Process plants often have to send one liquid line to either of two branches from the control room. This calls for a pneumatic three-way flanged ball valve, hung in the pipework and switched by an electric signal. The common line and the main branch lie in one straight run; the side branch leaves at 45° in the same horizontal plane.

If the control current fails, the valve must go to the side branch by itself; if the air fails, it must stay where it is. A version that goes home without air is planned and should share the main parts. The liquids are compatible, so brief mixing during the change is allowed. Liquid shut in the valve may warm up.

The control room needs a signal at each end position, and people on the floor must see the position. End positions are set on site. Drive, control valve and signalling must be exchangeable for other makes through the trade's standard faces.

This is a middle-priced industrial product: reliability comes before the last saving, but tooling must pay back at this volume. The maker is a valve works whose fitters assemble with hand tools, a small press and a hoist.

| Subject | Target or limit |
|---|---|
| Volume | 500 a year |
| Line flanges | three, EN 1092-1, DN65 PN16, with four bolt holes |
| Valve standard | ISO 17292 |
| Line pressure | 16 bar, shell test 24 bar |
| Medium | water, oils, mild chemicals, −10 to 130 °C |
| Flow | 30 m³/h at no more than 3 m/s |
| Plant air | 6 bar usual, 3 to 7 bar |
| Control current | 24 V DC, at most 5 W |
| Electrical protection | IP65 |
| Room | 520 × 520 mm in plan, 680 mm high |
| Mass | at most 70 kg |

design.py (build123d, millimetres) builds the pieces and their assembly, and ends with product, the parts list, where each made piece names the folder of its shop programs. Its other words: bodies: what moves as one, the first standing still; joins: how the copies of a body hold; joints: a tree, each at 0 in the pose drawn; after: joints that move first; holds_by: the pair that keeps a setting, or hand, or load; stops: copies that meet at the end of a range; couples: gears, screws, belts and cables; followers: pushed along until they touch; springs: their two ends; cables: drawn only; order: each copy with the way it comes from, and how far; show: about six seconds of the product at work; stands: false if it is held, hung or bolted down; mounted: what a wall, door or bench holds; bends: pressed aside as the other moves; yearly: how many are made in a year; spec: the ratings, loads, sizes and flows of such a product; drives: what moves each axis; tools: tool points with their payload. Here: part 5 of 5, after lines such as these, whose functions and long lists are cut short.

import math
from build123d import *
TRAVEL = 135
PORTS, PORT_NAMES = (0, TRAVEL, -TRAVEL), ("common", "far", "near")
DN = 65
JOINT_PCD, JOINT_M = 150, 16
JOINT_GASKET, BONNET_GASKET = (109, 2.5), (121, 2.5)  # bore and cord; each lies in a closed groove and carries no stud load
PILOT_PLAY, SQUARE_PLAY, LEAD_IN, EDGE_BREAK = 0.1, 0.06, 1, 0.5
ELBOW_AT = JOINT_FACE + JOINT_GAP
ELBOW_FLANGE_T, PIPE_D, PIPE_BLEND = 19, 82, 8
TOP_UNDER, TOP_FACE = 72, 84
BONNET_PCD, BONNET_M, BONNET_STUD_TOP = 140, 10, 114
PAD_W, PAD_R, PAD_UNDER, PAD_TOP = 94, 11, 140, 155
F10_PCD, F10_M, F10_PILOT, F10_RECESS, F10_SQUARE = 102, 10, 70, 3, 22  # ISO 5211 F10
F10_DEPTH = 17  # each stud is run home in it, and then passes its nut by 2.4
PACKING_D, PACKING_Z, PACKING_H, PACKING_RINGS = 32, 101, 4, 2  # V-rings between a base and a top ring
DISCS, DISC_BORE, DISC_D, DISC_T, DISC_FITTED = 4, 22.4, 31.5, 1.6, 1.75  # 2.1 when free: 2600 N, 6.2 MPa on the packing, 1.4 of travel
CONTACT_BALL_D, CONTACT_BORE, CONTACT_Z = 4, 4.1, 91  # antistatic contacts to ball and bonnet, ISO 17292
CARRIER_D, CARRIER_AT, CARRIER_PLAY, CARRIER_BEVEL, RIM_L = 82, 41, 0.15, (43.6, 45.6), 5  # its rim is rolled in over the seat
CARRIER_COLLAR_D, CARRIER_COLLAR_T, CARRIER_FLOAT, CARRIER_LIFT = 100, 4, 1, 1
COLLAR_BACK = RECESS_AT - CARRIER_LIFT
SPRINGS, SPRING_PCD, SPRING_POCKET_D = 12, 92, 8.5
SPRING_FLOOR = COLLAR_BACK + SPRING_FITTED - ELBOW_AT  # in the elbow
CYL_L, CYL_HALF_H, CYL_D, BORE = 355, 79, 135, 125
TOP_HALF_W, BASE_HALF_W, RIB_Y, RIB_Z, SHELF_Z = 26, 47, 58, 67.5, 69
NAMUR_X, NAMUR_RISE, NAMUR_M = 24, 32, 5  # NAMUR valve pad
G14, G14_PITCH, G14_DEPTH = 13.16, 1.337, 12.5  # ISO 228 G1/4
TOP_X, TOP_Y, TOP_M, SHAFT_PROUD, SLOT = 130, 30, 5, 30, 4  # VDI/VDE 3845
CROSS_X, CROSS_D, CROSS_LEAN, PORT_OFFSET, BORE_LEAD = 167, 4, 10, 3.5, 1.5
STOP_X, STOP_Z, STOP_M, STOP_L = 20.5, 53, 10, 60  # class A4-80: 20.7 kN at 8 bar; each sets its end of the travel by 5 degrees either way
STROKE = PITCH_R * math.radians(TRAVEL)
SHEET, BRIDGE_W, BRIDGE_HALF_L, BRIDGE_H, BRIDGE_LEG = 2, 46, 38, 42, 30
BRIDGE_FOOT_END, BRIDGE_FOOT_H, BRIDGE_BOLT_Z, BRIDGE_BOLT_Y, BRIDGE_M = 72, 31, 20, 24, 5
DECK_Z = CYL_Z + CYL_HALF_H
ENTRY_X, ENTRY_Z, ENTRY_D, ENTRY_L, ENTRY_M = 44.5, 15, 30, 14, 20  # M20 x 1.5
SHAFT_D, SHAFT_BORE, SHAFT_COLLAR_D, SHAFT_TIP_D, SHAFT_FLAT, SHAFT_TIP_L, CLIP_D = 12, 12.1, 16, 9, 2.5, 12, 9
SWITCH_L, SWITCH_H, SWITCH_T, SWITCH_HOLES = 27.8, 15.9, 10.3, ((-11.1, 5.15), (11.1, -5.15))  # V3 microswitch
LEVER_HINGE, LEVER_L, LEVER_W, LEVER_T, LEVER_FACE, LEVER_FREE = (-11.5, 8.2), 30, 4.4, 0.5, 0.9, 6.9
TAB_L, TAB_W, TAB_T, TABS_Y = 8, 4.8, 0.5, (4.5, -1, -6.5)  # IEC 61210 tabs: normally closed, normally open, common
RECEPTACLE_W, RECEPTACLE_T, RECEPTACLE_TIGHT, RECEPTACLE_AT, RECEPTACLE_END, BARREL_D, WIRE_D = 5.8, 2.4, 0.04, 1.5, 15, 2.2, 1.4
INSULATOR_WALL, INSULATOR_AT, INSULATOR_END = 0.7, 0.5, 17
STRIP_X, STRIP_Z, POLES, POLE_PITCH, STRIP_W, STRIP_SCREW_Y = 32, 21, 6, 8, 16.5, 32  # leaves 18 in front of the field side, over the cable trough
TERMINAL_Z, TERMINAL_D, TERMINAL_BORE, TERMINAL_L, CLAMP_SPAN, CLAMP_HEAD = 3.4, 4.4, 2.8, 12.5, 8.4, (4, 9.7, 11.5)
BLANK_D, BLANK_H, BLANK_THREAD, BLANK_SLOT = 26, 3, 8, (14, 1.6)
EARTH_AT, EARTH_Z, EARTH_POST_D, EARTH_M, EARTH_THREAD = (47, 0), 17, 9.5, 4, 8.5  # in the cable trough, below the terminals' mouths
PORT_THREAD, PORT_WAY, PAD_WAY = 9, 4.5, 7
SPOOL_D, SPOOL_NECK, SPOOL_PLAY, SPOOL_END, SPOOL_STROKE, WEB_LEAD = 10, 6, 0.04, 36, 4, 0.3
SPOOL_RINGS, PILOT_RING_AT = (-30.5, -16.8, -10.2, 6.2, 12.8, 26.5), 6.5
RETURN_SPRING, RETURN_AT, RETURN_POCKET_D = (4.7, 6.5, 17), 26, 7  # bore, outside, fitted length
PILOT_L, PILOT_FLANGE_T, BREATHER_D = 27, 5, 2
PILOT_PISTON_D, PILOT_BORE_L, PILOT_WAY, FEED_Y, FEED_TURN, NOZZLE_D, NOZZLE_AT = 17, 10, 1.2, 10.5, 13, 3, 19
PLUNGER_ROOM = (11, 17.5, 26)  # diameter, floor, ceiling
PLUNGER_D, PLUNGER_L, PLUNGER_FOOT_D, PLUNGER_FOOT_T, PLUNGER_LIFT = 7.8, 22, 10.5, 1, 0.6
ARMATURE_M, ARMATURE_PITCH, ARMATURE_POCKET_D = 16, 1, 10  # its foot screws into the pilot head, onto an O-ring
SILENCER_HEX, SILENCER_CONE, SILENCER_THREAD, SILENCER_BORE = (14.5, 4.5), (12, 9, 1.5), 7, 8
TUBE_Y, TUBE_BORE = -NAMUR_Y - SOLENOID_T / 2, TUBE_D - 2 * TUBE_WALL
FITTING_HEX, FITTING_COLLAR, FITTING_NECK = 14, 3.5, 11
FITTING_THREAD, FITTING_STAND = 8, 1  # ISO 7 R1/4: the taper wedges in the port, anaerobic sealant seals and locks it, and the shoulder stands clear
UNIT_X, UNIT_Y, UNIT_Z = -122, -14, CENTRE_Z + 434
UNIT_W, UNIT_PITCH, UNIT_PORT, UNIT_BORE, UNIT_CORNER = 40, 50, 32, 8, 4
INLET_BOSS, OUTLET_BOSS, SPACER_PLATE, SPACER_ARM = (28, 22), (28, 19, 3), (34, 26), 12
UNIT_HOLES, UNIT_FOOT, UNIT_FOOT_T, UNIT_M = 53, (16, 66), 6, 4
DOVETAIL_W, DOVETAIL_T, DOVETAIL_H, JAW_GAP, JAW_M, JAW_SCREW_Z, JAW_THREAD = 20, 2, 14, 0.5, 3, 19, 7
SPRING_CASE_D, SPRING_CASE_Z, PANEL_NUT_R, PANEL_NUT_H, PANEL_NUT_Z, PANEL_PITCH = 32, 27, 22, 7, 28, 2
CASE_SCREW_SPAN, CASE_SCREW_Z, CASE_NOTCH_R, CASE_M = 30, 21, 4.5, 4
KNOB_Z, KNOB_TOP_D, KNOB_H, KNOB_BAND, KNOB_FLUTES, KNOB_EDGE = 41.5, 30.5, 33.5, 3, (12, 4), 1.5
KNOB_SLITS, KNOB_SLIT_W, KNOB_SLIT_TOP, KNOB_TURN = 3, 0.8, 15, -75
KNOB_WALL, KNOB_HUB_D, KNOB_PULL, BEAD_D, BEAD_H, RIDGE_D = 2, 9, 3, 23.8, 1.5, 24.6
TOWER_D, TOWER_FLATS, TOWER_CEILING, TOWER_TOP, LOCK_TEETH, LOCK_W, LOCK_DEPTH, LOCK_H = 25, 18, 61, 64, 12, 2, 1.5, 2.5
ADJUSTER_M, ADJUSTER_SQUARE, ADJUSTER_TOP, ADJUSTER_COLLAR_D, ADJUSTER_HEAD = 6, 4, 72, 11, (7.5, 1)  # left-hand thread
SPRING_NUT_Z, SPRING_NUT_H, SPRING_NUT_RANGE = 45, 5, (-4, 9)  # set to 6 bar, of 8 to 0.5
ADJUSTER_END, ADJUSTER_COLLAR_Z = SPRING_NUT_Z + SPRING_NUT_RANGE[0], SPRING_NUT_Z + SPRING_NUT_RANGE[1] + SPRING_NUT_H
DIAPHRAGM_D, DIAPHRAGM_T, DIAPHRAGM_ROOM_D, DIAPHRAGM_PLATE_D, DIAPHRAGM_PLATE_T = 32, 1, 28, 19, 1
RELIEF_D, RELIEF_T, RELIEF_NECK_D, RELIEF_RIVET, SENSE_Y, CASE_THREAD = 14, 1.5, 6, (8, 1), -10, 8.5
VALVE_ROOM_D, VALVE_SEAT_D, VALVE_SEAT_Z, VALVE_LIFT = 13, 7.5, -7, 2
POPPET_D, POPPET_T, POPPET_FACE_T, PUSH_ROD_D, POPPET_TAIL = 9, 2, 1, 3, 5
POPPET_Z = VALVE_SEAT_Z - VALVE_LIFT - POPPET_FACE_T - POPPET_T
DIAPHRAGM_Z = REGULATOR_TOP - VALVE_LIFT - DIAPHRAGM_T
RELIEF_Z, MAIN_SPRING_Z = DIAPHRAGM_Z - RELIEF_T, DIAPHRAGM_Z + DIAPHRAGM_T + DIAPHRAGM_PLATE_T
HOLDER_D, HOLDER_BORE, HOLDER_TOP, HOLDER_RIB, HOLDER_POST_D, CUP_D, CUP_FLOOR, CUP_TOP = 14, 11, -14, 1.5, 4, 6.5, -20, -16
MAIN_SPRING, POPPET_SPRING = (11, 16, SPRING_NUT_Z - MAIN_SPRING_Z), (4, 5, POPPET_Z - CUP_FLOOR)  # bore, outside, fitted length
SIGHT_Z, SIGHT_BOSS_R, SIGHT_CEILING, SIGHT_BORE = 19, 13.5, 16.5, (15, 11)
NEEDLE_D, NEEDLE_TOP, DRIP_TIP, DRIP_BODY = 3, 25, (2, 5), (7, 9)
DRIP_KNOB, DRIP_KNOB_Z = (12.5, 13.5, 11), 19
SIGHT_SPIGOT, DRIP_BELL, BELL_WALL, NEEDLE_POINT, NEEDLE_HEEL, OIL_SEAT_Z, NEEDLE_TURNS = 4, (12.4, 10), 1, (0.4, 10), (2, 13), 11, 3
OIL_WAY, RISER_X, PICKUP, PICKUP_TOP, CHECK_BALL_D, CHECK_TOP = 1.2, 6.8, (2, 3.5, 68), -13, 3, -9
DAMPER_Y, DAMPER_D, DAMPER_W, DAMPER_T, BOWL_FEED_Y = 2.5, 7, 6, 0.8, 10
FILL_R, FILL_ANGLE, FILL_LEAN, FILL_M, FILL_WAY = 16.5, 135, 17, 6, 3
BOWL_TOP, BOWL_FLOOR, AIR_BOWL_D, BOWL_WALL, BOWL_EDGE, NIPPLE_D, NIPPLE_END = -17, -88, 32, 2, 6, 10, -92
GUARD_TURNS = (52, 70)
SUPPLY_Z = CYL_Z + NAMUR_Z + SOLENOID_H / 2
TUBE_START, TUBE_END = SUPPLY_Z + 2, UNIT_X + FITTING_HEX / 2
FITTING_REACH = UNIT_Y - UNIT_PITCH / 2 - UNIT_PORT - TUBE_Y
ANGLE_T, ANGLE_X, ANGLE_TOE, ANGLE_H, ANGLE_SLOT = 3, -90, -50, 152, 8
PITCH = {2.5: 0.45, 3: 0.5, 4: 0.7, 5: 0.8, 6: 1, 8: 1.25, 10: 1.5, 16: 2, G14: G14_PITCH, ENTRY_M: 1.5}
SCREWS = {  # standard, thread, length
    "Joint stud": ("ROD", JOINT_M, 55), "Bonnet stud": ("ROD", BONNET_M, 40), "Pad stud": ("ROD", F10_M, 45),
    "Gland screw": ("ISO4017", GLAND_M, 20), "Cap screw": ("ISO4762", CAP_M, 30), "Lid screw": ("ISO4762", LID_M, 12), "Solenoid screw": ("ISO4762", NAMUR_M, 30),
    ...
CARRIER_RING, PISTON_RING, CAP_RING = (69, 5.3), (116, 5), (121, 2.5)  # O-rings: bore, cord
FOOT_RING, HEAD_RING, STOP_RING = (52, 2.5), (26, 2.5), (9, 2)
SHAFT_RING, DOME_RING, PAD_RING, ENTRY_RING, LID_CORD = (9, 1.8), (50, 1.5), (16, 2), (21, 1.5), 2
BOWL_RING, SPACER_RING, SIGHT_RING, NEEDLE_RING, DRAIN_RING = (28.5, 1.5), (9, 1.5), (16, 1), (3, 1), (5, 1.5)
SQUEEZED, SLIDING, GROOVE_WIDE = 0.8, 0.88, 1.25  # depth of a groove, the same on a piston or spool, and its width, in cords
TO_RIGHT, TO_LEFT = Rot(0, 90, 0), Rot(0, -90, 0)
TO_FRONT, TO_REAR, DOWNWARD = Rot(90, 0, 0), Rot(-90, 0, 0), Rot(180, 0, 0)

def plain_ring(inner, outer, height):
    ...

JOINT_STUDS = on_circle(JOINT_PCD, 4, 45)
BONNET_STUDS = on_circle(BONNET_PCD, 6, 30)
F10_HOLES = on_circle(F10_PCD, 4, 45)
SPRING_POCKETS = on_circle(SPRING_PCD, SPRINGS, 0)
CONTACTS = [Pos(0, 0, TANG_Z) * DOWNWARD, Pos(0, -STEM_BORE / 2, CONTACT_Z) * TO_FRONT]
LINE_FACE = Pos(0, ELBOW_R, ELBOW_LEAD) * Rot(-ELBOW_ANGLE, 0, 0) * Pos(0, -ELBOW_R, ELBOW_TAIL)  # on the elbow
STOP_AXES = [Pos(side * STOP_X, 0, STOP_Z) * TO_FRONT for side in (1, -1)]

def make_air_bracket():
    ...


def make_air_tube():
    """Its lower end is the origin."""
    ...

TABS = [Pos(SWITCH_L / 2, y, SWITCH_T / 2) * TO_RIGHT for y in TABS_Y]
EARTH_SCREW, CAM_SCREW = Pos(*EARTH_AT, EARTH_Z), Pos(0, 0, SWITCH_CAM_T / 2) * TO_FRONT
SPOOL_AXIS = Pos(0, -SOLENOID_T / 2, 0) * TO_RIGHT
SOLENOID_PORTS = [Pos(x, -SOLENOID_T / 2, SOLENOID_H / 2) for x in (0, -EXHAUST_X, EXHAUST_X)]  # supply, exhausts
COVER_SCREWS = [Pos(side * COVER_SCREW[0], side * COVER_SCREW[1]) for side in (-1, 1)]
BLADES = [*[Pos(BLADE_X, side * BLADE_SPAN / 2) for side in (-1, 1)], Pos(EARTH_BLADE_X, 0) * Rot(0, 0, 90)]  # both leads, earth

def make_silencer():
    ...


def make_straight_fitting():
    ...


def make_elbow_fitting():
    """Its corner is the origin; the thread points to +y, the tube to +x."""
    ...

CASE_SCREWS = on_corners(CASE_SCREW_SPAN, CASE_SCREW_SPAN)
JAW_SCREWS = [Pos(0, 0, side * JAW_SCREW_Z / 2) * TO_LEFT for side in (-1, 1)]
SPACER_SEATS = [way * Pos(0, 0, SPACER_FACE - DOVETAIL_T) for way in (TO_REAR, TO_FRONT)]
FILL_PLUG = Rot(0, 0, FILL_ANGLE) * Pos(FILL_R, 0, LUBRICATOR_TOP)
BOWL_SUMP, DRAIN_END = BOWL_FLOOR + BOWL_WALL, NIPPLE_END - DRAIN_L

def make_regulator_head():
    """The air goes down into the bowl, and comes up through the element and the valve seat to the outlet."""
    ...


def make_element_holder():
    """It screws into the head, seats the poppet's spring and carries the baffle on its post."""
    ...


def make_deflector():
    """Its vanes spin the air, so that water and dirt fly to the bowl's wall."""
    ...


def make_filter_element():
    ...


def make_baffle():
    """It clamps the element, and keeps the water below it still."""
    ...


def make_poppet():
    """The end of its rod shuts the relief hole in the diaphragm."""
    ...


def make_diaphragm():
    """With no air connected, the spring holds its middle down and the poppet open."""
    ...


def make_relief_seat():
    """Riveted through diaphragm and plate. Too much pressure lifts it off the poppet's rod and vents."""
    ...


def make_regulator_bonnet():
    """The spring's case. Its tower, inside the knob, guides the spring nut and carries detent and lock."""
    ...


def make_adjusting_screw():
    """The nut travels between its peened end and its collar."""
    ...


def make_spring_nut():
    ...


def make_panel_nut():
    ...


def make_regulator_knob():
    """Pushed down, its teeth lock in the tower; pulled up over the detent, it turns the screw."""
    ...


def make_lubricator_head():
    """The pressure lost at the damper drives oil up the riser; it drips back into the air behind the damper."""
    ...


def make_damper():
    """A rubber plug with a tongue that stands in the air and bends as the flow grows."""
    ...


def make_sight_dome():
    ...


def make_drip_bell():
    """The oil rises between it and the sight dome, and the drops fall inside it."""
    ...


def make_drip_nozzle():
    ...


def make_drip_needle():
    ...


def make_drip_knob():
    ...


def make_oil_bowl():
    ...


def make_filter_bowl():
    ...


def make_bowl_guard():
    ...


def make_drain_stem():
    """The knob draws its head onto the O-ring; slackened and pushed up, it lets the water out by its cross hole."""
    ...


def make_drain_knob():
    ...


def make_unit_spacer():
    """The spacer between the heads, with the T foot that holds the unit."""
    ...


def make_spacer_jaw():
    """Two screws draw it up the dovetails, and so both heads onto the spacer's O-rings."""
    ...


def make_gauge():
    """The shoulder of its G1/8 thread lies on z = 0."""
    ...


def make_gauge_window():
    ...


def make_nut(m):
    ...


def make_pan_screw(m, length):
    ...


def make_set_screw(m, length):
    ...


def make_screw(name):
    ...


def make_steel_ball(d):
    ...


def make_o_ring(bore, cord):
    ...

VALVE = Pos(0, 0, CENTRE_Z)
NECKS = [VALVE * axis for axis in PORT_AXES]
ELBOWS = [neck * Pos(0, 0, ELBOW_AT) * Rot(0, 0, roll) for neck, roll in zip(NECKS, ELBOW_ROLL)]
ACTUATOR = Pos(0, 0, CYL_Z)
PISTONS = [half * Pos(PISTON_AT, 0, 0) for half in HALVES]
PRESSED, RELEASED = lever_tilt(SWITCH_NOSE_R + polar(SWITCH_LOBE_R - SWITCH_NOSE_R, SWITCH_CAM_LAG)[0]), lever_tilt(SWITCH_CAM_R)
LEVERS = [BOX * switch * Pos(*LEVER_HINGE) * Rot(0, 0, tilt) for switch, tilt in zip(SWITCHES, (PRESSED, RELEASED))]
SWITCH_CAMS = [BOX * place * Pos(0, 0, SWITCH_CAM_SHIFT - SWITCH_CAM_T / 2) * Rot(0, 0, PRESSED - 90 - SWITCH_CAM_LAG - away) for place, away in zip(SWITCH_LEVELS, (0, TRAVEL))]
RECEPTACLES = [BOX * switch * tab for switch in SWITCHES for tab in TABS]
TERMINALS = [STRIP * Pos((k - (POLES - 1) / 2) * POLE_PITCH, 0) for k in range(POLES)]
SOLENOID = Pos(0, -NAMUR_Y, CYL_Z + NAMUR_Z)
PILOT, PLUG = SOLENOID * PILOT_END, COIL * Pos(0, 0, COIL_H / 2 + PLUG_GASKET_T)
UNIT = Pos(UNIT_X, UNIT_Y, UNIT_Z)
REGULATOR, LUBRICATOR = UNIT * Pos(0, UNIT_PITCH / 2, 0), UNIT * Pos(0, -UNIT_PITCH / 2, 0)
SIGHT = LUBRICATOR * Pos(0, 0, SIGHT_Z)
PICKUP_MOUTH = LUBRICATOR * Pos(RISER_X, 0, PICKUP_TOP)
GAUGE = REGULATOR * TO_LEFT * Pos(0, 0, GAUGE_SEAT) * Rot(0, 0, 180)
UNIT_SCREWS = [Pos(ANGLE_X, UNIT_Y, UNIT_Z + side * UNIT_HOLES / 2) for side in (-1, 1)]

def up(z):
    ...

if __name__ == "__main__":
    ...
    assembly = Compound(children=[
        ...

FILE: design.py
        *[SOLENOID * port * make_silencer() for port in SOLENOID_PORTS[1:]],  # Silencer
        SOLENOID * SOLENOID_PORTS[0] * make_straight_fitting(),  # Straight fitting-1
        Pos(0, TUBE_Y, TUBE_START) * make_air_tube(),  # Air tube-1
        Pos(UNIT_X, TUBE_Y, UNIT_Z) * make_elbow_fitting(),  # Elbow fitting-1
        Pos(ANGLE_X, 0, DECK_Z + SHEET) * make_air_bracket(),  # Air bracket-1
        UNIT * make_unit_spacer(),  # Unit spacer-1
        UNIT * make_spacer_jaw(),  # Spacer jaw-1
        *[UNIT * hole * up(SPACER_PLATE[0] / 2) * make_pan_screw(JAW_M, 12) for hole in JAW_SCREWS],  # Jaw screw
        *[UNIT * place * up(-SQUEEZED * SPACER_RING[1] / 2) * make_o_ring(*SPACER_RING) for place in SPACER_SEATS],  # Spacer O-ring
        *[place * TO_LEFT * up(UNIT_FOOT_T) * make_screw("Unit screw") for place in UNIT_SCREWS],  # Unit screw
        *[place * TO_RIGHT * up(ANGLE_T) * make_nut(UNIT_M) for place in UNIT_SCREWS],  # Unit nut
        REGULATOR * make_regulator_head(),  # Regulator head-1
        REGULATOR * make_regulator_bonnet(),  # Regulator bonnet-1
        *[REGULATOR * hole * up(CASE_SCREW_Z) * make_pan_screw(CASE_M, 14) for hole in CASE_SCREWS],  # Case screw
        REGULATOR * up(PANEL_NUT_Z) * make_panel_nut(),  # Panel nut-1
        REGULATOR * up(KNOB_Z) * Rot(0, 0, KNOB_TURN) * make_regulator_knob(),  # Regulator knob-1
        REGULATOR * make_adjusting_screw(),  # Adjusting screw-1
        REGULATOR * up(SPRING_NUT_Z) * make_spring_nut(),  # Spring nut-1
        REGULATOR * up(MAIN_SPRING_Z) * plain_ring(*MAIN_SPRING),  # Regulator spring-1
        REGULATOR * up(DIAPHRAGM_Z + DIAPHRAGM_T) * plain_ring(RELIEF_NECK_D, DIAPHRAGM_PLATE_D, DIAPHRAGM_PLATE_T),  # Diaphragm plate-1
        REGULATOR * make_diaphragm(),  # Diaphragm-1
        REGULATOR * make_relief_seat(),  # Relief seat-1
        REGULATOR * make_poppet(),  # Poppet-1
        REGULATOR * up(POPPET_Z + POPPET_T) * plain_ring(PUSH_ROD_D, POPPET_D, POPPET_FACE_T),  # Poppet face-1
        REGULATOR * up(CUP_FLOOR) * plain_ring(*POPPET_SPRING),  # Poppet spring-1
        REGULATOR * make_element_holder(),  # Element holder-1
        REGULATOR * make_deflector(),  # Deflector-1
        REGULATOR * make_filter_element(),  # Filter element-1
        REGULATOR * make_baffle(),  # Baffle-1
        REGULATOR * make_filter_bowl(),  # Filter bowl-1
        REGULATOR * make_drain_stem(),  # Drain stem-1
        REGULATOR * up(BOWL_SUMP - SQUEEZED * DRAIN_RING[1] / 2) * make_o_ring(*DRAIN_RING),  # Drain O-ring-1
        REGULATOR * make_drain_knob(),  # Drain knob-1
        GAUGE * make_gauge(),  # Gauge-1
        GAUGE * make_gauge_window(),  # Gauge window-1
        LUBRICATOR * make_lubricator_head(),  # Lubricator head-1
        LUBRICATOR * Pos(0, DAMPER_Y) * make_damper(),  # Damper-1
        LUBRICATOR * FILL_PLUG * make_set_screw(FILL_M, FILL_M),  # Fill plug-1
        SIGHT * make_sight_dome(),  # Sight dome-1
        SIGHT * up(-SIGHT_SPIGOT - SQUEEZED * SIGHT_RING[1] / 2) * make_o_ring(*SIGHT_RING),  # Sight O-ring-1
        SIGHT * make_drip_bell(),  # Drip bell-1
        SIGHT * make_drip_nozzle(),  # Drip nozzle-1
        SIGHT * up(SIGHT_CEILING - GROOVE_WIDE * NEEDLE_RING[1] / 2) * make_o_ring(*NEEDLE_RING),  # Needle O-ring-1
        SIGHT * make_drip_needle(),  # Drip needle-1
        SIGHT * up(DRIP_KNOB_Z) * make_drip_knob(),  # Drip knob-1
        PICKUP_MOUTH * DOWNWARD * plain_ring(*PICKUP),  # Oil pickup-1
        PICKUP_MOUTH * up(math.sqrt(CHECK_BALL_D**2 - PICKUP[0] ** 2) / 2) * make_steel_ball(CHECK_BALL_D),  # Check ball-1
        LUBRICATOR * make_oil_bowl(),  # Oil bowl-1
        *[head * up(BOWL_TOP + SQUEEZED * BOWL_RING[1] / 2) * make_o_ring(*BOWL_RING) for head in (REGULATOR, LUBRICATOR)],  # Bowl O-ring
        *[head * Rot(0, 0, turn) * make_bowl_guard() for head, turn in zip((REGULATOR, LUBRICATOR), GUARD_TURNS)],  # Bowl guard
    ])


def each(piece, count, first=1):
    return [f"{piece}-{k}" for k in range(first, first + count)]


def point(place, x=0, y=0, z=0):
    return [round(v, 3) for v in (place * Pos(x, y, z)).position]


def heading(place, x=0, y=0, z=1):
    return [round(v, 5) for v in (place * Pos(x, y, z)).position - place.position]


def put(copies, way, travel):
    return {"put": [copies] if isinstance(copies, str) else copies, "from": way, "travel": travel}


def thread(place, d, pitch, length, male=False):
    return {"male": male, "d": d, "pitch": pitch, "from": point(place), "to": point(place, z=-length)}


def bought(name, material, finish, grams, *threads):
    return {"bought": name, "material": material, "finish": finish, "grams": grams, **({"threads": list(threads)} if threads else {})}


ABOVE, BELOW, RIGHT, LEFT, FRONT, REAR = [0, 0, 1], [0, 0, -1], [1, 0, 0], [-1, 0, 0], [0, -1, 0], [0, 1, 0]
INOX, WHITE, BLACK, CREAM = "stainless steel", "white plastic", "black plastic", "#e6e6dc paint"
NBR = ("rubber NBR", "black rubber")
MADE = {
    "Body": ("stainless steel 304", INOX),
    "Elbow": ("stainless steel 304", INOX),
    "Bonnet": ("stainless steel 304", INOX),
    "Ball": ("stainless steel 1.4462", INOX),  # duplex: the tang's slot must hold at 130 °C
    "Stem": ("stainless steel 17-4PH", INOX),
    "Drive sleeve": ("stainless steel 17-4PH", INOX),
    "Centring ring": ("stainless steel 304", INOX),
    "Gland": ("stainless steel 304", INOX),
    "Seat carrier": ("stainless steel 304", INOX),
    "Seat spring": ("stainless steel 304", INOX),
    "Contact spring": ("stainless steel 304", INOX),
    **{name: ("PTFE", WHITE) for name in ("Seat", "Ball washer", "Stem washer", "Packing base", "Packing ring", "Packing top")},
    "Cylinder": ("aluminium 6063-T6", "anodised aluminium"),
    "End cap": ("aluminium A356", "#5c606a paint"),
    "Piston": ("aluminium A356", "aluminium"),  # the foundry delivers it in temper T6
    "Pinion": ("alloy steel 42CrMo4", "nickel"),
    "Stop cam": ("alloy steel 42CrMo4", "blackened steel"),
    **{name: ("PA6", WHITE) for name in ("Piston band", "Pinion band", "Guide plate")},
    "Pinion bush": ("phosphor bronze", "bronze"),
    "Pinion washer": ("acetal (POM)", WHITE),
    "Gallery plug": NBR,
    "Indicator": ("ABS", BLACK),
    **{name: ("stainless steel 304", INOX) for name in ("Bridge", "Bridge foot", "Air bracket", "Air tube")},
    "Box base": ("aluminium A356", "#9da3ab paint"),
    "Box lid": ("aluminium A356", "#9da3ab paint"),
    "Dome": ("PC", "clear"),
    "Beacon": ("ABS", BLACK),
    "Switch shaft": ("stainless steel 303", INOX),
    "Switch cam": ("brass C360", "brass"),
}
STANDARD = {
    **{name: f"{standard} M{m}x{length}" for name, (standard, m, length) in SCREWS.items()},
    **{f"{name} nut": f"ISO4032 M{m}" for name, m in (("Joint", JOINT_M), ("Bonnet", BONNET_M), ("Pad", F10_M), ("Stop", STOP_M), ("Bridge", BRIDGE_M), ("Unit", UNIT_M))},
    **{f"{name} washer": f"ISO7089 M{m}" for name, m in (("Stop", STOP_M), ("Bridge", BRIDGE_M), ("Foot", TOP_M), ("Earth", EARTH_M))},
    "Contact ball": f"BALL {CONTACT_BALL_D}",
    "Shaft clip": f"DIN6799 {CLIP_D}",
}
O_RINGS = {
    "Piston O-ring": PISTON_RING, "Cap O-ring": CAP_RING, "Lower pinion O-ring": FOOT_RING, "Upper pinion O-ring": HEAD_RING,
    "Stop O-ring": STOP_RING, "Shaft O-ring": SHAFT_RING, "Dome O-ring": DOME_RING, "Entry O-ring": ENTRY_RING, "Port O-ring": PAD_RING,
    "Carrier O-ring": CARRIER_RING, "Joint gasket": JOINT_GASKET, "Bonnet gasket": BONNET_GASKET,
}
SOLENOID_VALVE = "pneumatic solenoid valve 5/2 NAMUR, G1/4, 24 V DC 3 W, with plug"
AIR_UNIT = "air service unit G1/4, filter-regulator with gauge, lubricator, 800 L/min"
MICROSWITCH = "changeover microswitch V3 with hinged lever 30, side common, tabs 4.8, 16 A 250 V"
PUSH_ON = "push-on crimp terminal, receptacle for tab 4.8 x 0.5, fully insulated"
TERMINAL_STRIP = "screw terminal strip, six ways, pitch 8, 450 V 24 A"

pieces = {
    **{name: {"folder": name.lower().replace(" ", "_"), "material": material, "finish": finish} for name, (material, finish) in MADE.items()},
    **{name: {"bought": size, "material": "stainless steel 304", "finish": INOX} for name, size in STANDARD.items()},
    **{name: {"bought": f"ORING {bore}x{cord}", "material": "rubber NBR", "finish": "black rubber"} for name, (bore, cord) in O_RINGS.items()},
    "Lower bush": bought("wrapped composite bush 25 x 28 x 12, stainless backed", "stainless steel 316 with PTFE lining", INOX, 11),
    "Upper bush": bought("wrapped composite bush 55 x 60 x 20, stainless backed", "stainless steel 316 with PTFE lining", INOX, 68),
    "Shaft bush": bought("wrapped composite bush 12 x 14 x 8, bronze backed", "bronze with PTFE lining", "bronze", 2.6),
    "Disc spring": bought("disc spring for valve stems, 31.5 x 22.4 x 1.6, 2800 N", "stainless spring steel 301", INOX, 4.9),
    "Gland washer": bought("support ring 22 x 32 x 2, stainless, DIN 988", "stainless spring steel 301", INOX, 6.4),
    "Pad washer": bought("spring lock washer M10, DIN 127 B, 10.2 x 18.1 x 2.2", "stainless steel 304", INOX, 2.6),
    "Box washer": bought("spring lock washer M6, DIN 127 B, 6.1 x 11.8 x 1.6", "stainless steel 304", INOX, 0.9),
    "Earth lock washer": bought("spring lock washer M4, DIN 127 B, 4.1 x 7.6 x 0.9", "stainless steel 304", INOX, 0.2),
    "Pinion shim": bought("shim ring 30 x 42 x 1, steel, DIN 988", "spring steel", "steel", 5.3),
    "Circlip": bought("shaft circlip DIN 471 30 x 1.5, groove 28.6 x 1.6", "spring steel", "blackened spring steel", 3.2),
    "Lid seal": bought("O-ring 103 x 2 NBR, laid in its groove", *NBR, 1.3),
    "Entry plug": bought("blanking plug M20 x 1.5, IP68", "PA6", BLACK, 4, thread(Pos(), ENTRY_M, PITCH[ENTRY_M], BLANK_THREAD, True)),
    "Microswitch": bought(MICROSWITCH, "pbt", BLACK, 6.1),
    "Switch lever": bought(MICROSWITCH, "stainless steel 304", INOX, 0.6),
    "Receptacle": bought(PUSH_ON, "brass", "brass", 0.8),
    "Insulator": bought(PUSH_ON, "pa6", "red plastic", 0.2),
    "Terminal strip": bought(TERMINAL_STRIP, "pa6", WHITE, 5.3),
    "Terminal": bought(TERMINAL_STRIP, "brass", "brass", 1.4),
    "Solenoid block": bought(SOLENOID_VALVE, "aluminium", "black paint", 140, *[thread(port, G14, G14_PITCH, PORT_THREAD) for port in SOLENOID_PORTS]),
    "Spool": bought(SOLENOID_VALVE, "aluminium", "aluminium", 10),
    "Spool O-ring": bought(SOLENOID_VALVE, *NBR, 0.03),
    "Pilot O-ring": bought(SOLENOID_VALVE, *NBR, 0.1),
    "Spool cover": bought(SOLENOID_VALVE, "pa6", BLACK, 12),
    "Return spring": bought(SOLENOID_VALVE, "stainless spring steel 301", INOX, 0.8),
    "Cover screw": bought(SOLENOID_VALVE, "stainless steel 304", INOX, 0.9),
    "Pilot head": bought(SOLENOID_VALVE, "pa6", BLACK, 25, thread(up(PILOT_L), ARMATURE_M, ARMATURE_PITCH, PILOT_FLANGE_T)),
    "Pilot piston": bought(SOLENOID_VALVE, "acetal", WHITE, 1.6),
    "Plunger": bought(SOLENOID_VALVE, "stainless steel 430", INOX, 8),
    "Plunger spring": bought(SOLENOID_VALVE, "stainless spring steel 301", INOX, 0.2),
    "Armature tube": bought(SOLENOID_VALVE, "stainless steel 430", INOX, 18, thread(Pos(), ARMATURE_M, ARMATURE_PITCH, PILOT_FLANGE_T, True)),
    "Armature O-ring": bought(SOLENOID_VALVE, *NBR, 0.04),
    "Feed O-ring": bought(SOLENOID_VALVE, *NBR, 0.01),
    "Override pin": bought(SOLENOID_VALVE, "brass", "brass", 1.5),
    "Override O-ring": bought(SOLENOID_VALVE, *NBR, 0.01),
    "Override keeper": bought(SOLENOID_VALVE, "stainless steel 304", INOX, 0.2),
    "Coil": bought(SOLENOID_VALVE, "pa6", BLACK, 10),
    "Bobbin": bought(SOLENOID_VALVE, "pbt", WHITE, 2),
    "Winding": bought(SOLENOID_VALVE, "copper", "copper", 30),
    "Coil iron": bought(SOLENOID_VALVE, "galvanised steel DX51D", "zinc steel", 17),
    "Coil blade": bought(SOLENOID_VALVE, "brass", "brass", 0.6),
    "Plug terminal": bought(SOLENOID_VALVE, "brass", "brass", 1.5),
    "Plug membrane": bought(SOLENOID_VALVE, *NBR, 0.1),
    "Plug screw": bought(SOLENOID_VALVE, "stainless steel 304", INOX, 1.3),
    "Coil nut": bought(SOLENOID_VALVE, "pa6", BLACK, 3),
    "Plug gasket": bought(SOLENOID_VALVE, "silicone", "white rubber", 1),
    "Coil plug": bought(SOLENOID_VALVE, "pc", "#27352f plastic", 7),
    "Silencer": bought("flat sintered silencer G1/4", "brass", "brass", 10, thread(Pos(), G14, G14_PITCH, SILENCER_THREAD, True)),
    "Straight fitting": bought("compression fitting, tube 8, straight, taper thread R1/4 with sealant", "stainless steel 304", INOX, 16, thread(up(FITTING_STAND), G14, G14_PITCH, FITTING_THREAD + FITTING_STAND, True)),

    "Elbow fitting": bought("compression fitting, tube 8, elbow, taper thread R1/4 with sealant", "stainless steel 304", INOX, 42, thread(TO_REAR * up(FITTING_REACH + FITTING_THREAD), G14, G14_PITCH, FITTING_THREAD + FITTING_COLLAR, True)),
    "Unit spacer": bought(AIR_UNIT, "aluminium", CREAM, 32),
    "Spacer jaw": bought(AIR_UNIT, "aluminium", CREAM, 4),
    "Jaw screw": bought(AIR_UNIT, "stainless steel 304", INOX, 1),
    "Spacer O-ring": bought(AIR_UNIT, *NBR, 0.07),
    "Regulator head": bought(AIR_UNIT, "aluminium", CREAM, 128, thread(TO_REAR * up(UNIT_PORT), G14, G14_PITCH, G14_DEPTH)),
    "Regulator bonnet": bought(AIR_UNIT, "acetal", "#b9b7b4 plastic", 35),
    "Case screw": bought(AIR_UNIT, "stainless steel 304", INOX, 2.4),
    "Panel nut": bought(AIR_UNIT, "acetal", "#d6d5d3 plastic", 4),
    "Regulator knob": bought(AIR_UNIT, "acetal", "#cfcdce plastic", 14),
    "Adjusting screw": bought(AIR_UNIT, "steel C45", "zinc steel", 7.5, thread(up(ADJUSTER_COLLAR_Z), ADJUSTER_M, PITCH[ADJUSTER_M], ADJUSTER_COLLAR_Z - ADJUSTER_END, True)),
    "Spring nut": bought(AIR_UNIT, "brass", "brass", 10, thread(up(SPRING_NUT_H), ADJUSTER_M, PITCH[ADJUSTER_M], SPRING_NUT_H)),
    "Regulator spring": bought(AIR_UNIT, "spring steel", "zinc steel", 14),
    "Diaphragm plate": bought(AIR_UNIT, "galvanised steel DX51D", "zinc steel", 2),
    "Diaphragm": bought(AIR_UNIT, *NBR, 0.9),
    "Relief seat": bought(AIR_UNIT, "brass", "brass", 2.8),
    "Poppet": bought(AIR_UNIT, "brass", "brass", 2.5),
    "Poppet face": bought(AIR_UNIT, *NBR, 0.07),
    "Poppet spring": bought(AIR_UNIT, "stainless spring steel 301", INOX, 0.2),
    "Element holder": bought(AIR_UNIT, "acetal", WHITE, 1.2),
    "Deflector": bought(AIR_UNIT, "acetal", BLACK, 0.7),
    "Filter element": bought(AIR_UNIT, "sintered pe", WHITE, 1.5),
    "Baffle": bought(AIR_UNIT, "acetal", BLACK, 2),
    "Filter bowl": bought(AIR_UNIT, "pc", "#8f9188 plastic", 17),
    "Drain stem": bought(AIR_UNIT, "brass", "brass", 3.5),
    "Drain O-ring": bought(AIR_UNIT, *NBR, 0.04),
    "Drain knob": bought(AIR_UNIT, "acetal", "grey plastic", 2),
    "Gauge": bought(AIR_UNIT, "brass and abs", "#c6cbbd plastic", 55),
    "Gauge window": bought(AIR_UNIT, "pc", "clear", 2),
    "Lubricator head": bought(AIR_UNIT, "aluminium", CREAM, 130, thread(TO_FRONT * up(UNIT_PORT), G14, G14_PITCH, G14_DEPTH)),
    "Damper": bought(AIR_UNIT, *NBR, 0.6),
    "Fill plug": bought(AIR_UNIT, "stainless steel 304", INOX, 1.1),
    "Sight dome": bought(AIR_UNIT, "pc", "clear", 2.5),
    "Sight O-ring": bought(AIR_UNIT, *NBR, 0.05),
    "Drip bell": bought(AIR_UNIT, "pc", "clear", 0.5),
    "Drip nozzle": bought(AIR_UNIT, "brass", "brass", 2.5),
    "Needle O-ring": bought(AIR_UNIT, *NBR, 0.01),
    "Drip needle": bought(AIR_UNIT, "brass", "brass", 0.8),
    "Drip knob": bought(AIR_UNIT, "acetal", "#dcdbd2 plastic", 2),
    "Oil pickup": bought(AIR_UNIT, "pa6", WHITE, 0.5),
    "Check ball": bought(AIR_UNIT, "stainless steel 304", INOX, 0.1),
    "Oil bowl": bought(AIR_UNIT, "pc", "#8f9188 plastic", 17),
    "Bowl O-ring": bought(AIR_UNIT, *NBR, 0.2),
    "Bowl guard": bought(AIR_UNIT, "pa6", "#e6e6dc plastic", 14),
}
for name in ("Carrier O-ring", "Joint gasket", "Bonnet gasket"):
    pieces[name]["material"] = "rubber FKM"
pieces["Stop bolt"]["material"] = "stainless steel 316"
pieces["Body"]["threads"] = [thread(hole * up(TOP_FACE), BONNET_M, 1.5, TOP_FACE - TOP_UNDER) for hole in BONNET_STUDS]
pieces["Elbow"]["threads"] = [thread(hole * DOWNWARD, JOINT_M, 2, ELBOW_FLANGE_T) for hole in JOINT_STUDS]
pieces["Cylinder"]["threads"] = [
    *[thread(axis * up(RIB_Y - SQUEEZED * STOP_RING[1]), STOP_M, 1.5, 2 * STOP_M) for axis in STOP_AXES],
    *[thread(hole * up(-CYL_HALF_H) * DOWNWARD, F10_M, 1.5, F10_DEPTH) for hole in F10_HOLES],
]
for name in ("Piston band", "Pinion band", "Circlip"):
    pieces[name]["flexible"] = True  # split, and sprung into its groove
for name in ("Stem", "Seat carrier"):
    pieces[name]["set"] = True  # peened over its balls, rolled over its seat


def whole_unit(unit, counts):
    """All parts of a bought unit, as one step."""
    return {"put": [copy for name, piece in pieces.items() if piece.get("bought") == unit for copy in each(name, counts.get(name, 1))]}


def port_steps(k):
    """Seat and carrier, springs, gasket and elbow of one port."""
    n, out, back = k + 1, heading(NECKS[k]), heading(NECKS[k], z=-1)
    return [
        {"group": f"seat {n}", "steps": [{"put": [f"Seat carrier-{n}"]}, put(f"Seat-{n}", back, 15), put(f"Carrier O-ring-{n}", out, 15)]},
        put(f"@seat {n}", out, 90),
        put(f"Joint gasket-{n}", out, 15),
        {"group": f"elbow {n}", "steps": [{"put": [f"Elbow-{n}"]}, put(each("Joint stud", 4, 4 * k + 1), back, 30), put(each("Seat spring", SPRINGS, SPRINGS * k + 1), back, 25)]},
        put(f"@elbow {n}", out, 50),
        *[{"put": [nut], "path": [[20 * v for v in back], [1.5 * v for v in heading(NECKS[k], *stud.position)]]} for nut, stud in zip(each("Joint nut", 4, 4 * k + 1), JOINT_STUDS)],
    ]


def piston_steps(n, out, back):
    return [
        {"group": f"piston {n}", "steps": [{"put": [f"Piston-{n}"]}, put(f"Piston band-{n}", out, 35), put(f"Piston O-ring-{n}", out, 20), put(f"Guide plate-{n}", back, 10)]},
        put(f"@piston {n}", out, 260),
    ]


def switch_steps(n):
    """The leads are pushed onto the switch before it goes into the box."""
    leads = [put([f"Receptacle-{k + 1}", f"Insulator-{k + 1}"], RIGHT, TAB_L) for k in range((n - 1) * len(TABS), n * len(TABS))]
    return [{"group": f"switch {n}", "steps": [{"put": [f"Microswitch-{n}", f"Switch lever-{n}"]}, *leads]}, put(f"@switch {n}", ABOVE, 50)]


def switch_wire(receptacle, terminal, colour):
    """From a receptacle's barrel to its pole of the strip."""
    through = [point(receptacle, z=z) for z in (TAB_L + 2 * LEAD_IN, INSULATOR_END)] + [point(terminal, y=y, z=TERMINAL_Z) for y in (STRIP_W / 2, CLAMP_SPAN / 4)]
    return {"d": WIRE_D, "finish": f"{colour} plastic", "through": [["frame", at, RIGHT] for at in through]}


WIRE_POLES, WIRE_COLOURS = (3, 4, 5, 2, 1, 0), ("blue", "red", "black")

order = [
    {"put": ["Body-1"]},
    put("Lower bush-1", ABOVE, 145),
    put("Ball washer-1", ABOVE, 135),
    put("Ball-1", ABOVE, 145),
    put("Bonnet gasket-1", ABOVE, 10),
    put(each("Bonnet stud", 6), ABOVE, 20),
    {"group": "bonnet", "steps": [
        {"put": ["Bonnet-1"]},
        put("Upper bush-1", BELOW, 25),
        {"group": "stem", "steps": [
            {"put": ["Stem-1"]},
            put("Stem washer-1", ABOVE, 105),
            *[put(f"Contact {piece}-{n}", heading(place), 15) for n, place in enumerate(CONTACTS, 1) for piece in ("spring", "ball")],
        ]},
        put("@stem", BELOW, 135),
    ]},
    put("@bonnet", ABOVE, 70),
    put(each("Bonnet nut", 6), ABOVE, 15),
    *[step for k in range(len(PORTS)) for step in port_steps(k)],
    *[put(ring, ABOVE, 80) for ring in ("Packing base-1", *each("Packing ring", PACKING_RINGS), "Packing top-1", "Gland washer-1", *each("Disc spring", DISCS))],
    put("Gland-1", ABOVE, 60),
    put(each("Gland screw", 2), ABOVE, 40),
    put("Drive sleeve-1", ABOVE, 25),
    put("Centring ring-1", ABOVE, 35),
    {"group": "actuator", "steps": [
        {"put": ["Cylinder-1"]},
        put("Pinion bush-1", BELOW, 150),
        put("Stop cam-1", RIGHT, 210),  # reached through the open bore and slipped over the pinion as this rises
        {"group": "pinion", "steps": [{"put": ["Pinion-1"]}, put("Pinion band-1", BELOW, 20), put("Lower pinion O-ring-1", BELOW, 10), put("Upper pinion O-ring-1", ABOVE, 40)]},
        put("@pinion", BELOW, 195),
        *[put(copy, ABOVE, 35) for copy in ("Pinion washer-1", "Pinion shim-1", "Circlip-1")],
        *piston_steps(1, RIGHT, FRONT),  # both racks are pushed up to the pinion, and a spanner on its flats winds them in together
        *piston_steps(2, LEFT, REAR),
        put("Indicator-1", ABOVE, 35),
        *[step for n, out in ((1, RIGHT), (2, LEFT)) for step in (
            put(f"Gallery plug-{n}", out, 12),
            {"group": f"cap {n}", "steps": [{"put": [f"End cap-{n}"]}, put(f"Cap O-ring-{n}", [-v for v in out], 10)]},
            put(f"@cap {n}", out, 15),
            put(each("Cap screw", 4, 4 * n - 3), out, 45),
        )],
        put(each("Stop O-ring", 2), FRONT, 10),
        *[step for n in (1, 2) for step in (
            {"group": f"stop {n}", "steps": [{"put": [f"Stop bolt-{n}"]}, put(f"Stop nut-{n}", REAR, 60), put(f"Stop washer-{n}", REAR, 50)]},
            put(f"@stop {n}", FRONT, 50),
        )],
        put(each("Pad stud", 4), BELOW, 20),
    ]},
    put("@actuator", ABOVE, 35),
    put(each("Pad washer", 4), BELOW, 18),
    put(each("Pad nut", 4), BELOW, 16),
    {"group": "switch box", "steps": [
        {"put": ["Box base-1"]},
        put("Shaft bush-1", ABOVE, 25),
        {"group": "shaft", "steps": [{"put": ["Switch shaft-1"]}, put("Shaft O-ring-1", ABOVE, 60)]},
        put("@shaft", BELOW, 70),
        put("Shaft clip-1", LEFT, 10),
        *[step for n in (1, 2) for step in (
            {"group": f"cam {n}", "steps": [{"put": [f"Switch cam-{n}"]}, put(f"Cam screw-{n}", heading(SWITCH_CAMS[n - 1] * CAM_SCREW), 6)]},
            put(f"@cam {n}", ABOVE, 50),
        )],
        *switch_steps(1),
        *switch_steps(2),
        put(each("Switch screw", 4), ABOVE, 25),
        put(["Terminal strip-1", *each("Terminal", POLES)], ABOVE, 20),
        put("Earth washer-1", ABOVE, 25),
        put("Earth lock washer-1", ABOVE, 25),
        put([*each("Strip screw", 2), "Earth screw-1"], ABOVE, 25),
        put("Shaft O-ring-2", ABOVE, 25),
        put("Lid seal-1", ABOVE, 35),
        {"group": "lid", "steps": [{"put": ["Box lid-1"]}, put("Shaft bush-2", BELOW, 20)]},
        put("@lid", ABOVE, 35),
        put(each("Lid screw", 4), ABOVE, 20),
        put("Beacon-1", ABOVE, 20),
        put("Dome O-ring-1", ABOVE, 35),
        put("Dome-1", ABOVE, 35),
        put(each("Dome screw", 4), ABOVE, 20),
        *[step for n, out, back in ((1, FRONT, REAR), (2, REAR, FRONT)) for step in (
            {"group": f"entry {n}", "steps": [{"put": [f"Entry plug-{n}"]}, put(f"Entry O-ring-{n}", back, 12)]},
            put(f"@entry {n}", out, 12),
        )],
        put("Bridge-1", BELOW, 20),
        put(each("Box washer", 4), BELOW, 30),
        put(each("Box bolt", 4), BELOW, 40),
        *[step for n, out, back in ((1, RIGHT, LEFT), (2, LEFT, RIGHT)) for step in (
            put(f"Bridge foot-{n}", out, 35),
            put(each("Bridge washer", 2, 2 * n - 1), out, 10),
            put(each("Bridge bolt", 2, 2 * n - 1), out, 15),
            put(each("Bridge nut", 2, 2 * n - 1), back, 8),
        )],
    ]},
    put("@switch box", ABOVE, 35),
    put("Air bracket-1", LEFT, 30),
    put(each("Foot washer", 4), ABOVE, 10),
    put([*each("Bracket bolt", 2), *each("Foot bolt", 2)], ABOVE, 18),
    {"group": "solenoid valve", "steps": [
        whole_unit(SOLENOID_VALVE, {"Spool O-ring": len(SPOOL_RINGS), "Cover screw": 2 * len(COVER_SCREWS), "Coil blade": 2, "Plug terminal": len(BLADES)}),
        put(each("Port O-ring", 2), REAR, 5),
        put([*each("Silencer", 2), "Straight fitting-1"], ABOVE, 12),
    ]},
    put("@solenoid valve", FRONT, 20),
    put(each("Solenoid screw", 2), FRONT, 40),
    put("Air tube-1", ABOVE, 15),
    {"group": "air unit", "steps": [
        whole_unit(AIR_UNIT, {"Case screw": len(CASE_SCREWS), "Jaw screw": len(JAW_SCREWS), "Spacer O-ring": 2, "Bowl O-ring": 2, "Bowl guard": 2}),
        put("Elbow fitting-1", FRONT, 12),
    ]},
    put("@air unit", LEFT, 20),
    put(each("Unit nut", 2), RIGHT, 10),
    put(each("Unit screw", 2), LEFT, 18),
]

product = {
    "name": "Pneumatic three-way flanged ball valve",
    "yearly": 500,
    "pieces": pieces,
    "bodies": {
        "frame": ["Body-1"],
        "rotor": ["Ball-1", "Stem-1", *each("Contact spring", 2), *each("Contact ball", 2), "Drive sleeve-1",
                  "Pinion-1", "Stop cam-1", "Pinion band-1", "Lower pinion O-ring-1", "Upper pinion O-ring-1", "Pinion shim-1",
                  "Circlip-1", "Indicator-1", "Switch shaft-1", *each("Shaft O-ring", 2), "Shaft clip-1", *each("Switch cam", 2), *each("Cam screw", 2), "Beacon-1"],
        **{f"{side} piston": [f"{name}-{n}" for name in ("Piston", "Piston O-ring", "Piston band", "Guide plate")] for n, side in ((1, "right"), (2, "left"))},
        **{f"{port} carrier": [f"{name}-{n}" for name in ("Seat carrier", "Seat", "Carrier O-ring")] for n, port in enumerate(PORT_NAMES, 1)},
        "spool": ["Spool-1", *each("Spool O-ring", len(SPOOL_RINGS)), "Pilot piston-1", "Pilot O-ring-1"],
        "plunger": ["Plunger-1"],
        "near lever": ["Switch lever-1"],
        "far lever": ["Switch lever-2"],
        "adjuster": ["Adjusting screw-1"],
        "knob": ["Regulator knob-1"],
        "spring nut": ["Spring nut-1"],
        "poppet": ["Poppet-1", "Poppet face-1", "Relief seat-1", "Diaphragm plate-1"],
        "needle": ["Drip needle-1", "Drip knob-1"],
    },
    "joins": [
        ["Lower bush-1", "Body-1", "press"], ["Upper bush-1", "Bonnet-1", "press"], ["Pinion bush-1", "Cylinder-1", "press"],
        *[[f"Seat-{n}", f"Seat carrier-{n}", "crimp"] for n in (1, 2, 3)],  # tight on both walls of its groove, hot or cold, and renewed with its carrier
        ["Indicator-1", "Pinion-1", "press"],  # on a knurl; flats turn it
        ["Shaft bush-1", "Box base-1", "press"], ["Shaft bush-2", "Box lid-1", "press"],
        *[[copy, f"Microswitch-{k // len(TABS) + 1}", "press"] for k, copy in enumerate(each("Receptacle", len(RECEPTACLES)))],  # pushed onto its tab by hand
        *[[plug, "Cylinder-1", "press"] for plug in each("Gallery plug", 2)],  # the air pushes each against its end cap
        ["Air tube-1", "Straight fitting-1", "crimp"], ["Air tube-1", "Elbow fitting-1", "crimp"],  # each fitting's nut swages a ferrule onto the tube, and can be undone
    ],
    "joints": [
        {"name": "ball", "type": "hinge", "on": "frame", "moves": "rotor", "at": point(VALVE), "axis": ABOVE, "range": [0, TRAVEL]},
        *[{"name": f"{side} stroke", "type": "slide", "on": "frame", "moves": f"{side} piston", "at": point(place), "axis": out, "range": [0, STROKE]}
          for side, place, out in zip(("right", "left"), PISTONS, (RIGHT, LEFT))],
        *[{"name": f"{port} seat", "type": "slide", "on": "frame", "moves": f"{port} carrier", "at": point(neck, z=CARRIER_AT), "axis": heading(neck), "range": [0, CARRIER_LIFT]}
          for port, neck in zip(PORT_NAMES, NECKS)],  # each seat floats on its springs
        {"name": "spool", "type": "slide", "on": "frame", "moves": "spool", "at": point(SOLENOID * SPOOL_AXIS), "axis": RIGHT, "range": [0, SPOOL_STROKE]},
        {"name": "pilot", "type": "slide", "on": "frame", "moves": "plunger", "at": point(PILOT, z=NOZZLE_AT), "axis": LEFT, "range": [0, PLUNGER_LIFT]},
        *[{"name": f"{branch} switch", "type": "hinge", "on": "frame", "moves": f"{branch} lever", "at": point(place, z=SWITCH_T / 2), "axis": heading(place), "range": [-tilt, LEVER_FREE - tilt]}
          for branch, place, tilt in zip(("near", "far"), LEVERS, (PRESSED, RELEASED))],
        {"name": "pressure", "type": "hinge", "on": "frame", "moves": "adjuster", "at": point(REGULATOR, z=TOWER_CEILING), "axis": ABOVE,
         "range": [360 * end / PITCH[ADJUSTER_M] for end in SPRING_NUT_RANGE], "after": {"knob lock": KNOB_PULL}, "holds_by": ["Regulator knob-1", "Regulator bonnet-1"]},
        {"name": "knob lock", "type": "slide", "on": "adjuster", "moves": "knob", "at": point(REGULATOR, z=TOWER_TOP), "axis": ABOVE, "range": [0, KNOB_PULL],
         "holds_by": ["Regulator knob-1", "Regulator bonnet-1"]},
        {"name": "spring load", "type": "slide", "on": "frame", "moves": "spring nut", "at": point(REGULATOR, z=SPRING_NUT_Z), "axis": ABOVE, "range": list(SPRING_NUT_RANGE)},
        {"name": "poppet", "type": "slide", "on": "frame", "moves": "poppet", "at": point(REGULATOR, z=RELIEF_Z), "axis": ABOVE, "range": [0, VALVE_LIFT], "holds_by": "load"},
        {"name": "oil feed", "type": "screw", "on": "frame", "moves": "needle", "at": point(SIGHT, z=NEEDLE_HEEL[1]), "axis": ABOVE, "pitch": PITCH[NEEDLE_D],
         "range": [0, 360 * NEEDLE_TURNS], "holds_by": ["Needle O-ring-1", "Drip needle-1"]},
    ],
    "stops": [
        {"joint": "ball", "at": 0, "between": ["Stop cam-1", "Stop bolt-1"]},
        {"joint": "ball", "at": TRAVEL, "between": ["Stop cam-1", "Stop bolt-2"]},
        *[{"joint": f"{port} seat", "at": at, "between": pair} for n, port in enumerate(PORT_NAMES, 1)
          for at, pair in ((0, [f"Seat-{n}", "Ball-1"]), (CARRIER_LIFT, [f"Seat carrier-{n}", f"Elbow-{n}"]))],
        {"joint": "spool", "at": 0, "between": ["Pilot piston-1", "Pilot head-1"]},
        {"joint": "spool", "at": SPOOL_STROKE, "between": ["Spool-1", "Spool cover-1"]},
        {"joint": "pilot", "at": 0, "between": ["Plunger-1", "Pilot head-1"]},
        {"joint": "pilot", "at": PLUNGER_LIFT, "between": ["Plunger-1", "Armature tube-1"]},
        *[{"joint": "knob lock", "at": end, "between": ["Regulator knob-1", "Regulator bonnet-1"]} for end in (0, KNOB_PULL)],
        *[{"joint": "spring load", "at": end, "between": ["Spring nut-1", "Adjusting screw-1"]} for end in SPRING_NUT_RANGE],
        {"joint": "poppet", "at": 0, "between": ["Relief seat-1", "Regulator head-1"]},
        {"joint": "poppet", "at": VALVE_LIFT, "between": ["Poppet face-1", "Regulator head-1"]},
    ],
    "couples": [
        *[{"follows": f"{side} stroke", "drive": "ball", "ratio": STROKE / TRAVEL, "between": [f"Piston-{n}", "Pinion-1"]} for n, side in ((1, "right"), (2, "left"))],
        {"follows": "spring load", "drive": "pressure", "ratio": PITCH[ADJUSTER_M] / 360, "between": ["Spring nut-1", "Adjusting screw-1"], "left": True},
    ],
    "bends": [["Diaphragm-1", "Relief seat-1"]],
    "followers": [{"joint": f"{branch} switch", "between": [f"Switch lever-{n}", f"Switch cam-{n}"], "toward": 1} for n, branch in ((1, "near"), (2, "far"))],
    "springs": [
        *[{"copy": copy, "from": ["frame", point(neck * pocket, z=ELBOW_AT + SPRING_FLOOR)], "to": [f"{port} carrier", point(neck * pocket, z=COLLAR_BACK)]}
          for k, (port, neck) in enumerate(zip(PORT_NAMES, NECKS)) for copy, pocket in zip(each("Seat spring", SPRINGS, SPRINGS * k + 1), SPRING_POCKETS)],
        {"copy": "Return spring-1", "from": ["frame", point(SOLENOID * SPOOL_AXIS, z=RETURN_AT + RETURN_SPRING[2])], "to": ["spool", point(SOLENOID * SPOOL_AXIS, z=RETURN_AT)]},  # 25 when free: 26 N at rest, against 9 to 18 N of seal friction
        {"copy": "Plunger spring-1", "from": ["frame", point(PILOT, z=PLUNGER_ROOM[2])], "to": ["plunger", point(PILOT, z=NOZZLE_AT + PLUNGER_FOOT_T)]},  # 12 when free, 1.5 N
        {"copy": "Regulator spring-1", "from": ["spring nut", point(REGULATOR, z=SPRING_NUT_Z)], "to": ["poppet", point(REGULATOR, z=MAIN_SPRING_Z)]},  # 40 when free, 25 N/mm
        {"copy": "Poppet spring-1", "from": ["frame", point(REGULATOR, z=CUP_FLOOR)], "to": ["poppet", point(REGULATOR, z=POPPET_Z)]},  # 14 when free, 4 N when shut
    ],
    "drives": [
        *[{"joint": f"{side} stroke", "by": ["Cylinder-1", f"Piston-{n}"], "rated": 6650, "peak": 8850, "speed": 24, "brake": False}  # at 6 and 8 bar, less a tenth for friction
          for n, side in ((1, "right"), (2, "left"))],
        {"joint": "spool", "by": ["Solenoid block-1", "Spool-1"], "rated": 120, "peak": 160, "speed": 80, "brake": False},
        {"joint": "pilot", "by": ["Armature tube-1", "Plunger-1"], "rated": 4, "peak": 8, "speed": 60, "brake": False},
    ],
    "tools": [{"on": "Ball-1", "at": point(VALVE), "payload_kg": 0.3}],  # the liquid in its passage
    # Both circuits are fused in the plant's cabinet, and the plant's earth wire goes under the box's earth screw.
    # The plant's 24 V DC reaches the winding (0.125 A) through the plug's two terminals and blades; the third earths the coil's iron.
    # The plant's inputs reach the two position switches (at most 250 V) through an M20 entry at the terminal strip; six wires join strip and switches.
    "cables": [switch_wire(place, TERMINALS[pole], colour) for place, pole, colour in zip(RECEPTACLES, WIRE_POLES, 2 * WIRE_COLOURS)],
    "stands": False,
    "mounted": each("Elbow", 3),
    "order": order,
    "show": [
        {"move": {"pilot": PLUNGER_LIFT, "spool": SPOOL_STROKE}, "seconds": 0.5},
        {"move": {"ball": TRAVEL}, "seconds": 2.5},
        {"move": {"pilot": 0, "spool": 0}, "seconds": 0.5},
        {"move": {"ball": 0}, "seconds": 2.5},
    ],
    "spec": {
        "grams": 60000,
        "size": [464, 454, 602],
        "ip": 65,
        "volts": 24,
        "watts": 3,
        "mates": [
            *[[f"Elbow-{k + 1}", "PN16 flange 65", point(place * LINE_FACE), heading(place * LINE_FACE)] for k, place in enumerate(ELBOWS)],
            ["Regulator head-1", "G1/4 port", point(REGULATOR, y=UNIT_PORT), REAR],
            ["Bonnet-1", "F10 valve top", point(VALVE, z=PAD_TOP), ABOVE],
            ["Cylinder-1", "F10 actuator", point(VALVE, z=PAD_TOP), BELOW],
            ["Cylinder-1", "NAMUR pad", point(SOLENOID), FRONT],
            ["Solenoid block-1", "NAMUR valve", point(SOLENOID), REAR],
        ],
        "work": [{"drive": "ball", "by": "fluid", "out": "ball", "travel": TRAVEL, "newtons": 90000, "rated": 319000}],  # the estimated breakaway at 16 bar, and the pinion at 6 bar
        "loads": [{"in": "Body-1", "bar": 16}, {"in": "Elbow-1", "bar": 16}, {"in": "Cylinder-1", "bar": 8},
                  *[{"joint": f"{side} stroke", "newtons": 8850} for side in ("right", "left")]],  # together 425 N m at the pinion
        "flows": [
            *[{"of": "water", "bar": 16, "in": point(ELBOWS[0] * LINE_FACE, z=-5), "out": point(ELBOWS[k] * LINE_FACE, z=-5), "open": {"ball": at}, "shut": {"ball": TRAVEL - at}, "bore": DN}
              for k, at in ((2, 0), (1, TRAVEL))],
            *[{"of": "air", "bar": 8, "in": [0, TUBE_Y, SUPPLY_Z], "out": point(ACTUATOR, x, -45, -36), "open": {"spool": at}, "shut": {"spool": SPOOL_STROKE - at}, "bore": CROSS_D}
              for x, at in ((NAMUR_X / 2, SPOOL_STROKE), (CROSS_X, 0), (-CROSS_X, 0))],  # to the middle chamber and to both ends
            {"of": "air", "bar": 8, "in": point(REGULATOR, y=UNIT_PORT - 5), "out": [0, TUBE_Y, SUPPLY_Z], "open": {"poppet": 0}, "shut": {"poppet": VALVE_LIFT}, "bore": TUBE_BORE},
        ],
    },
}
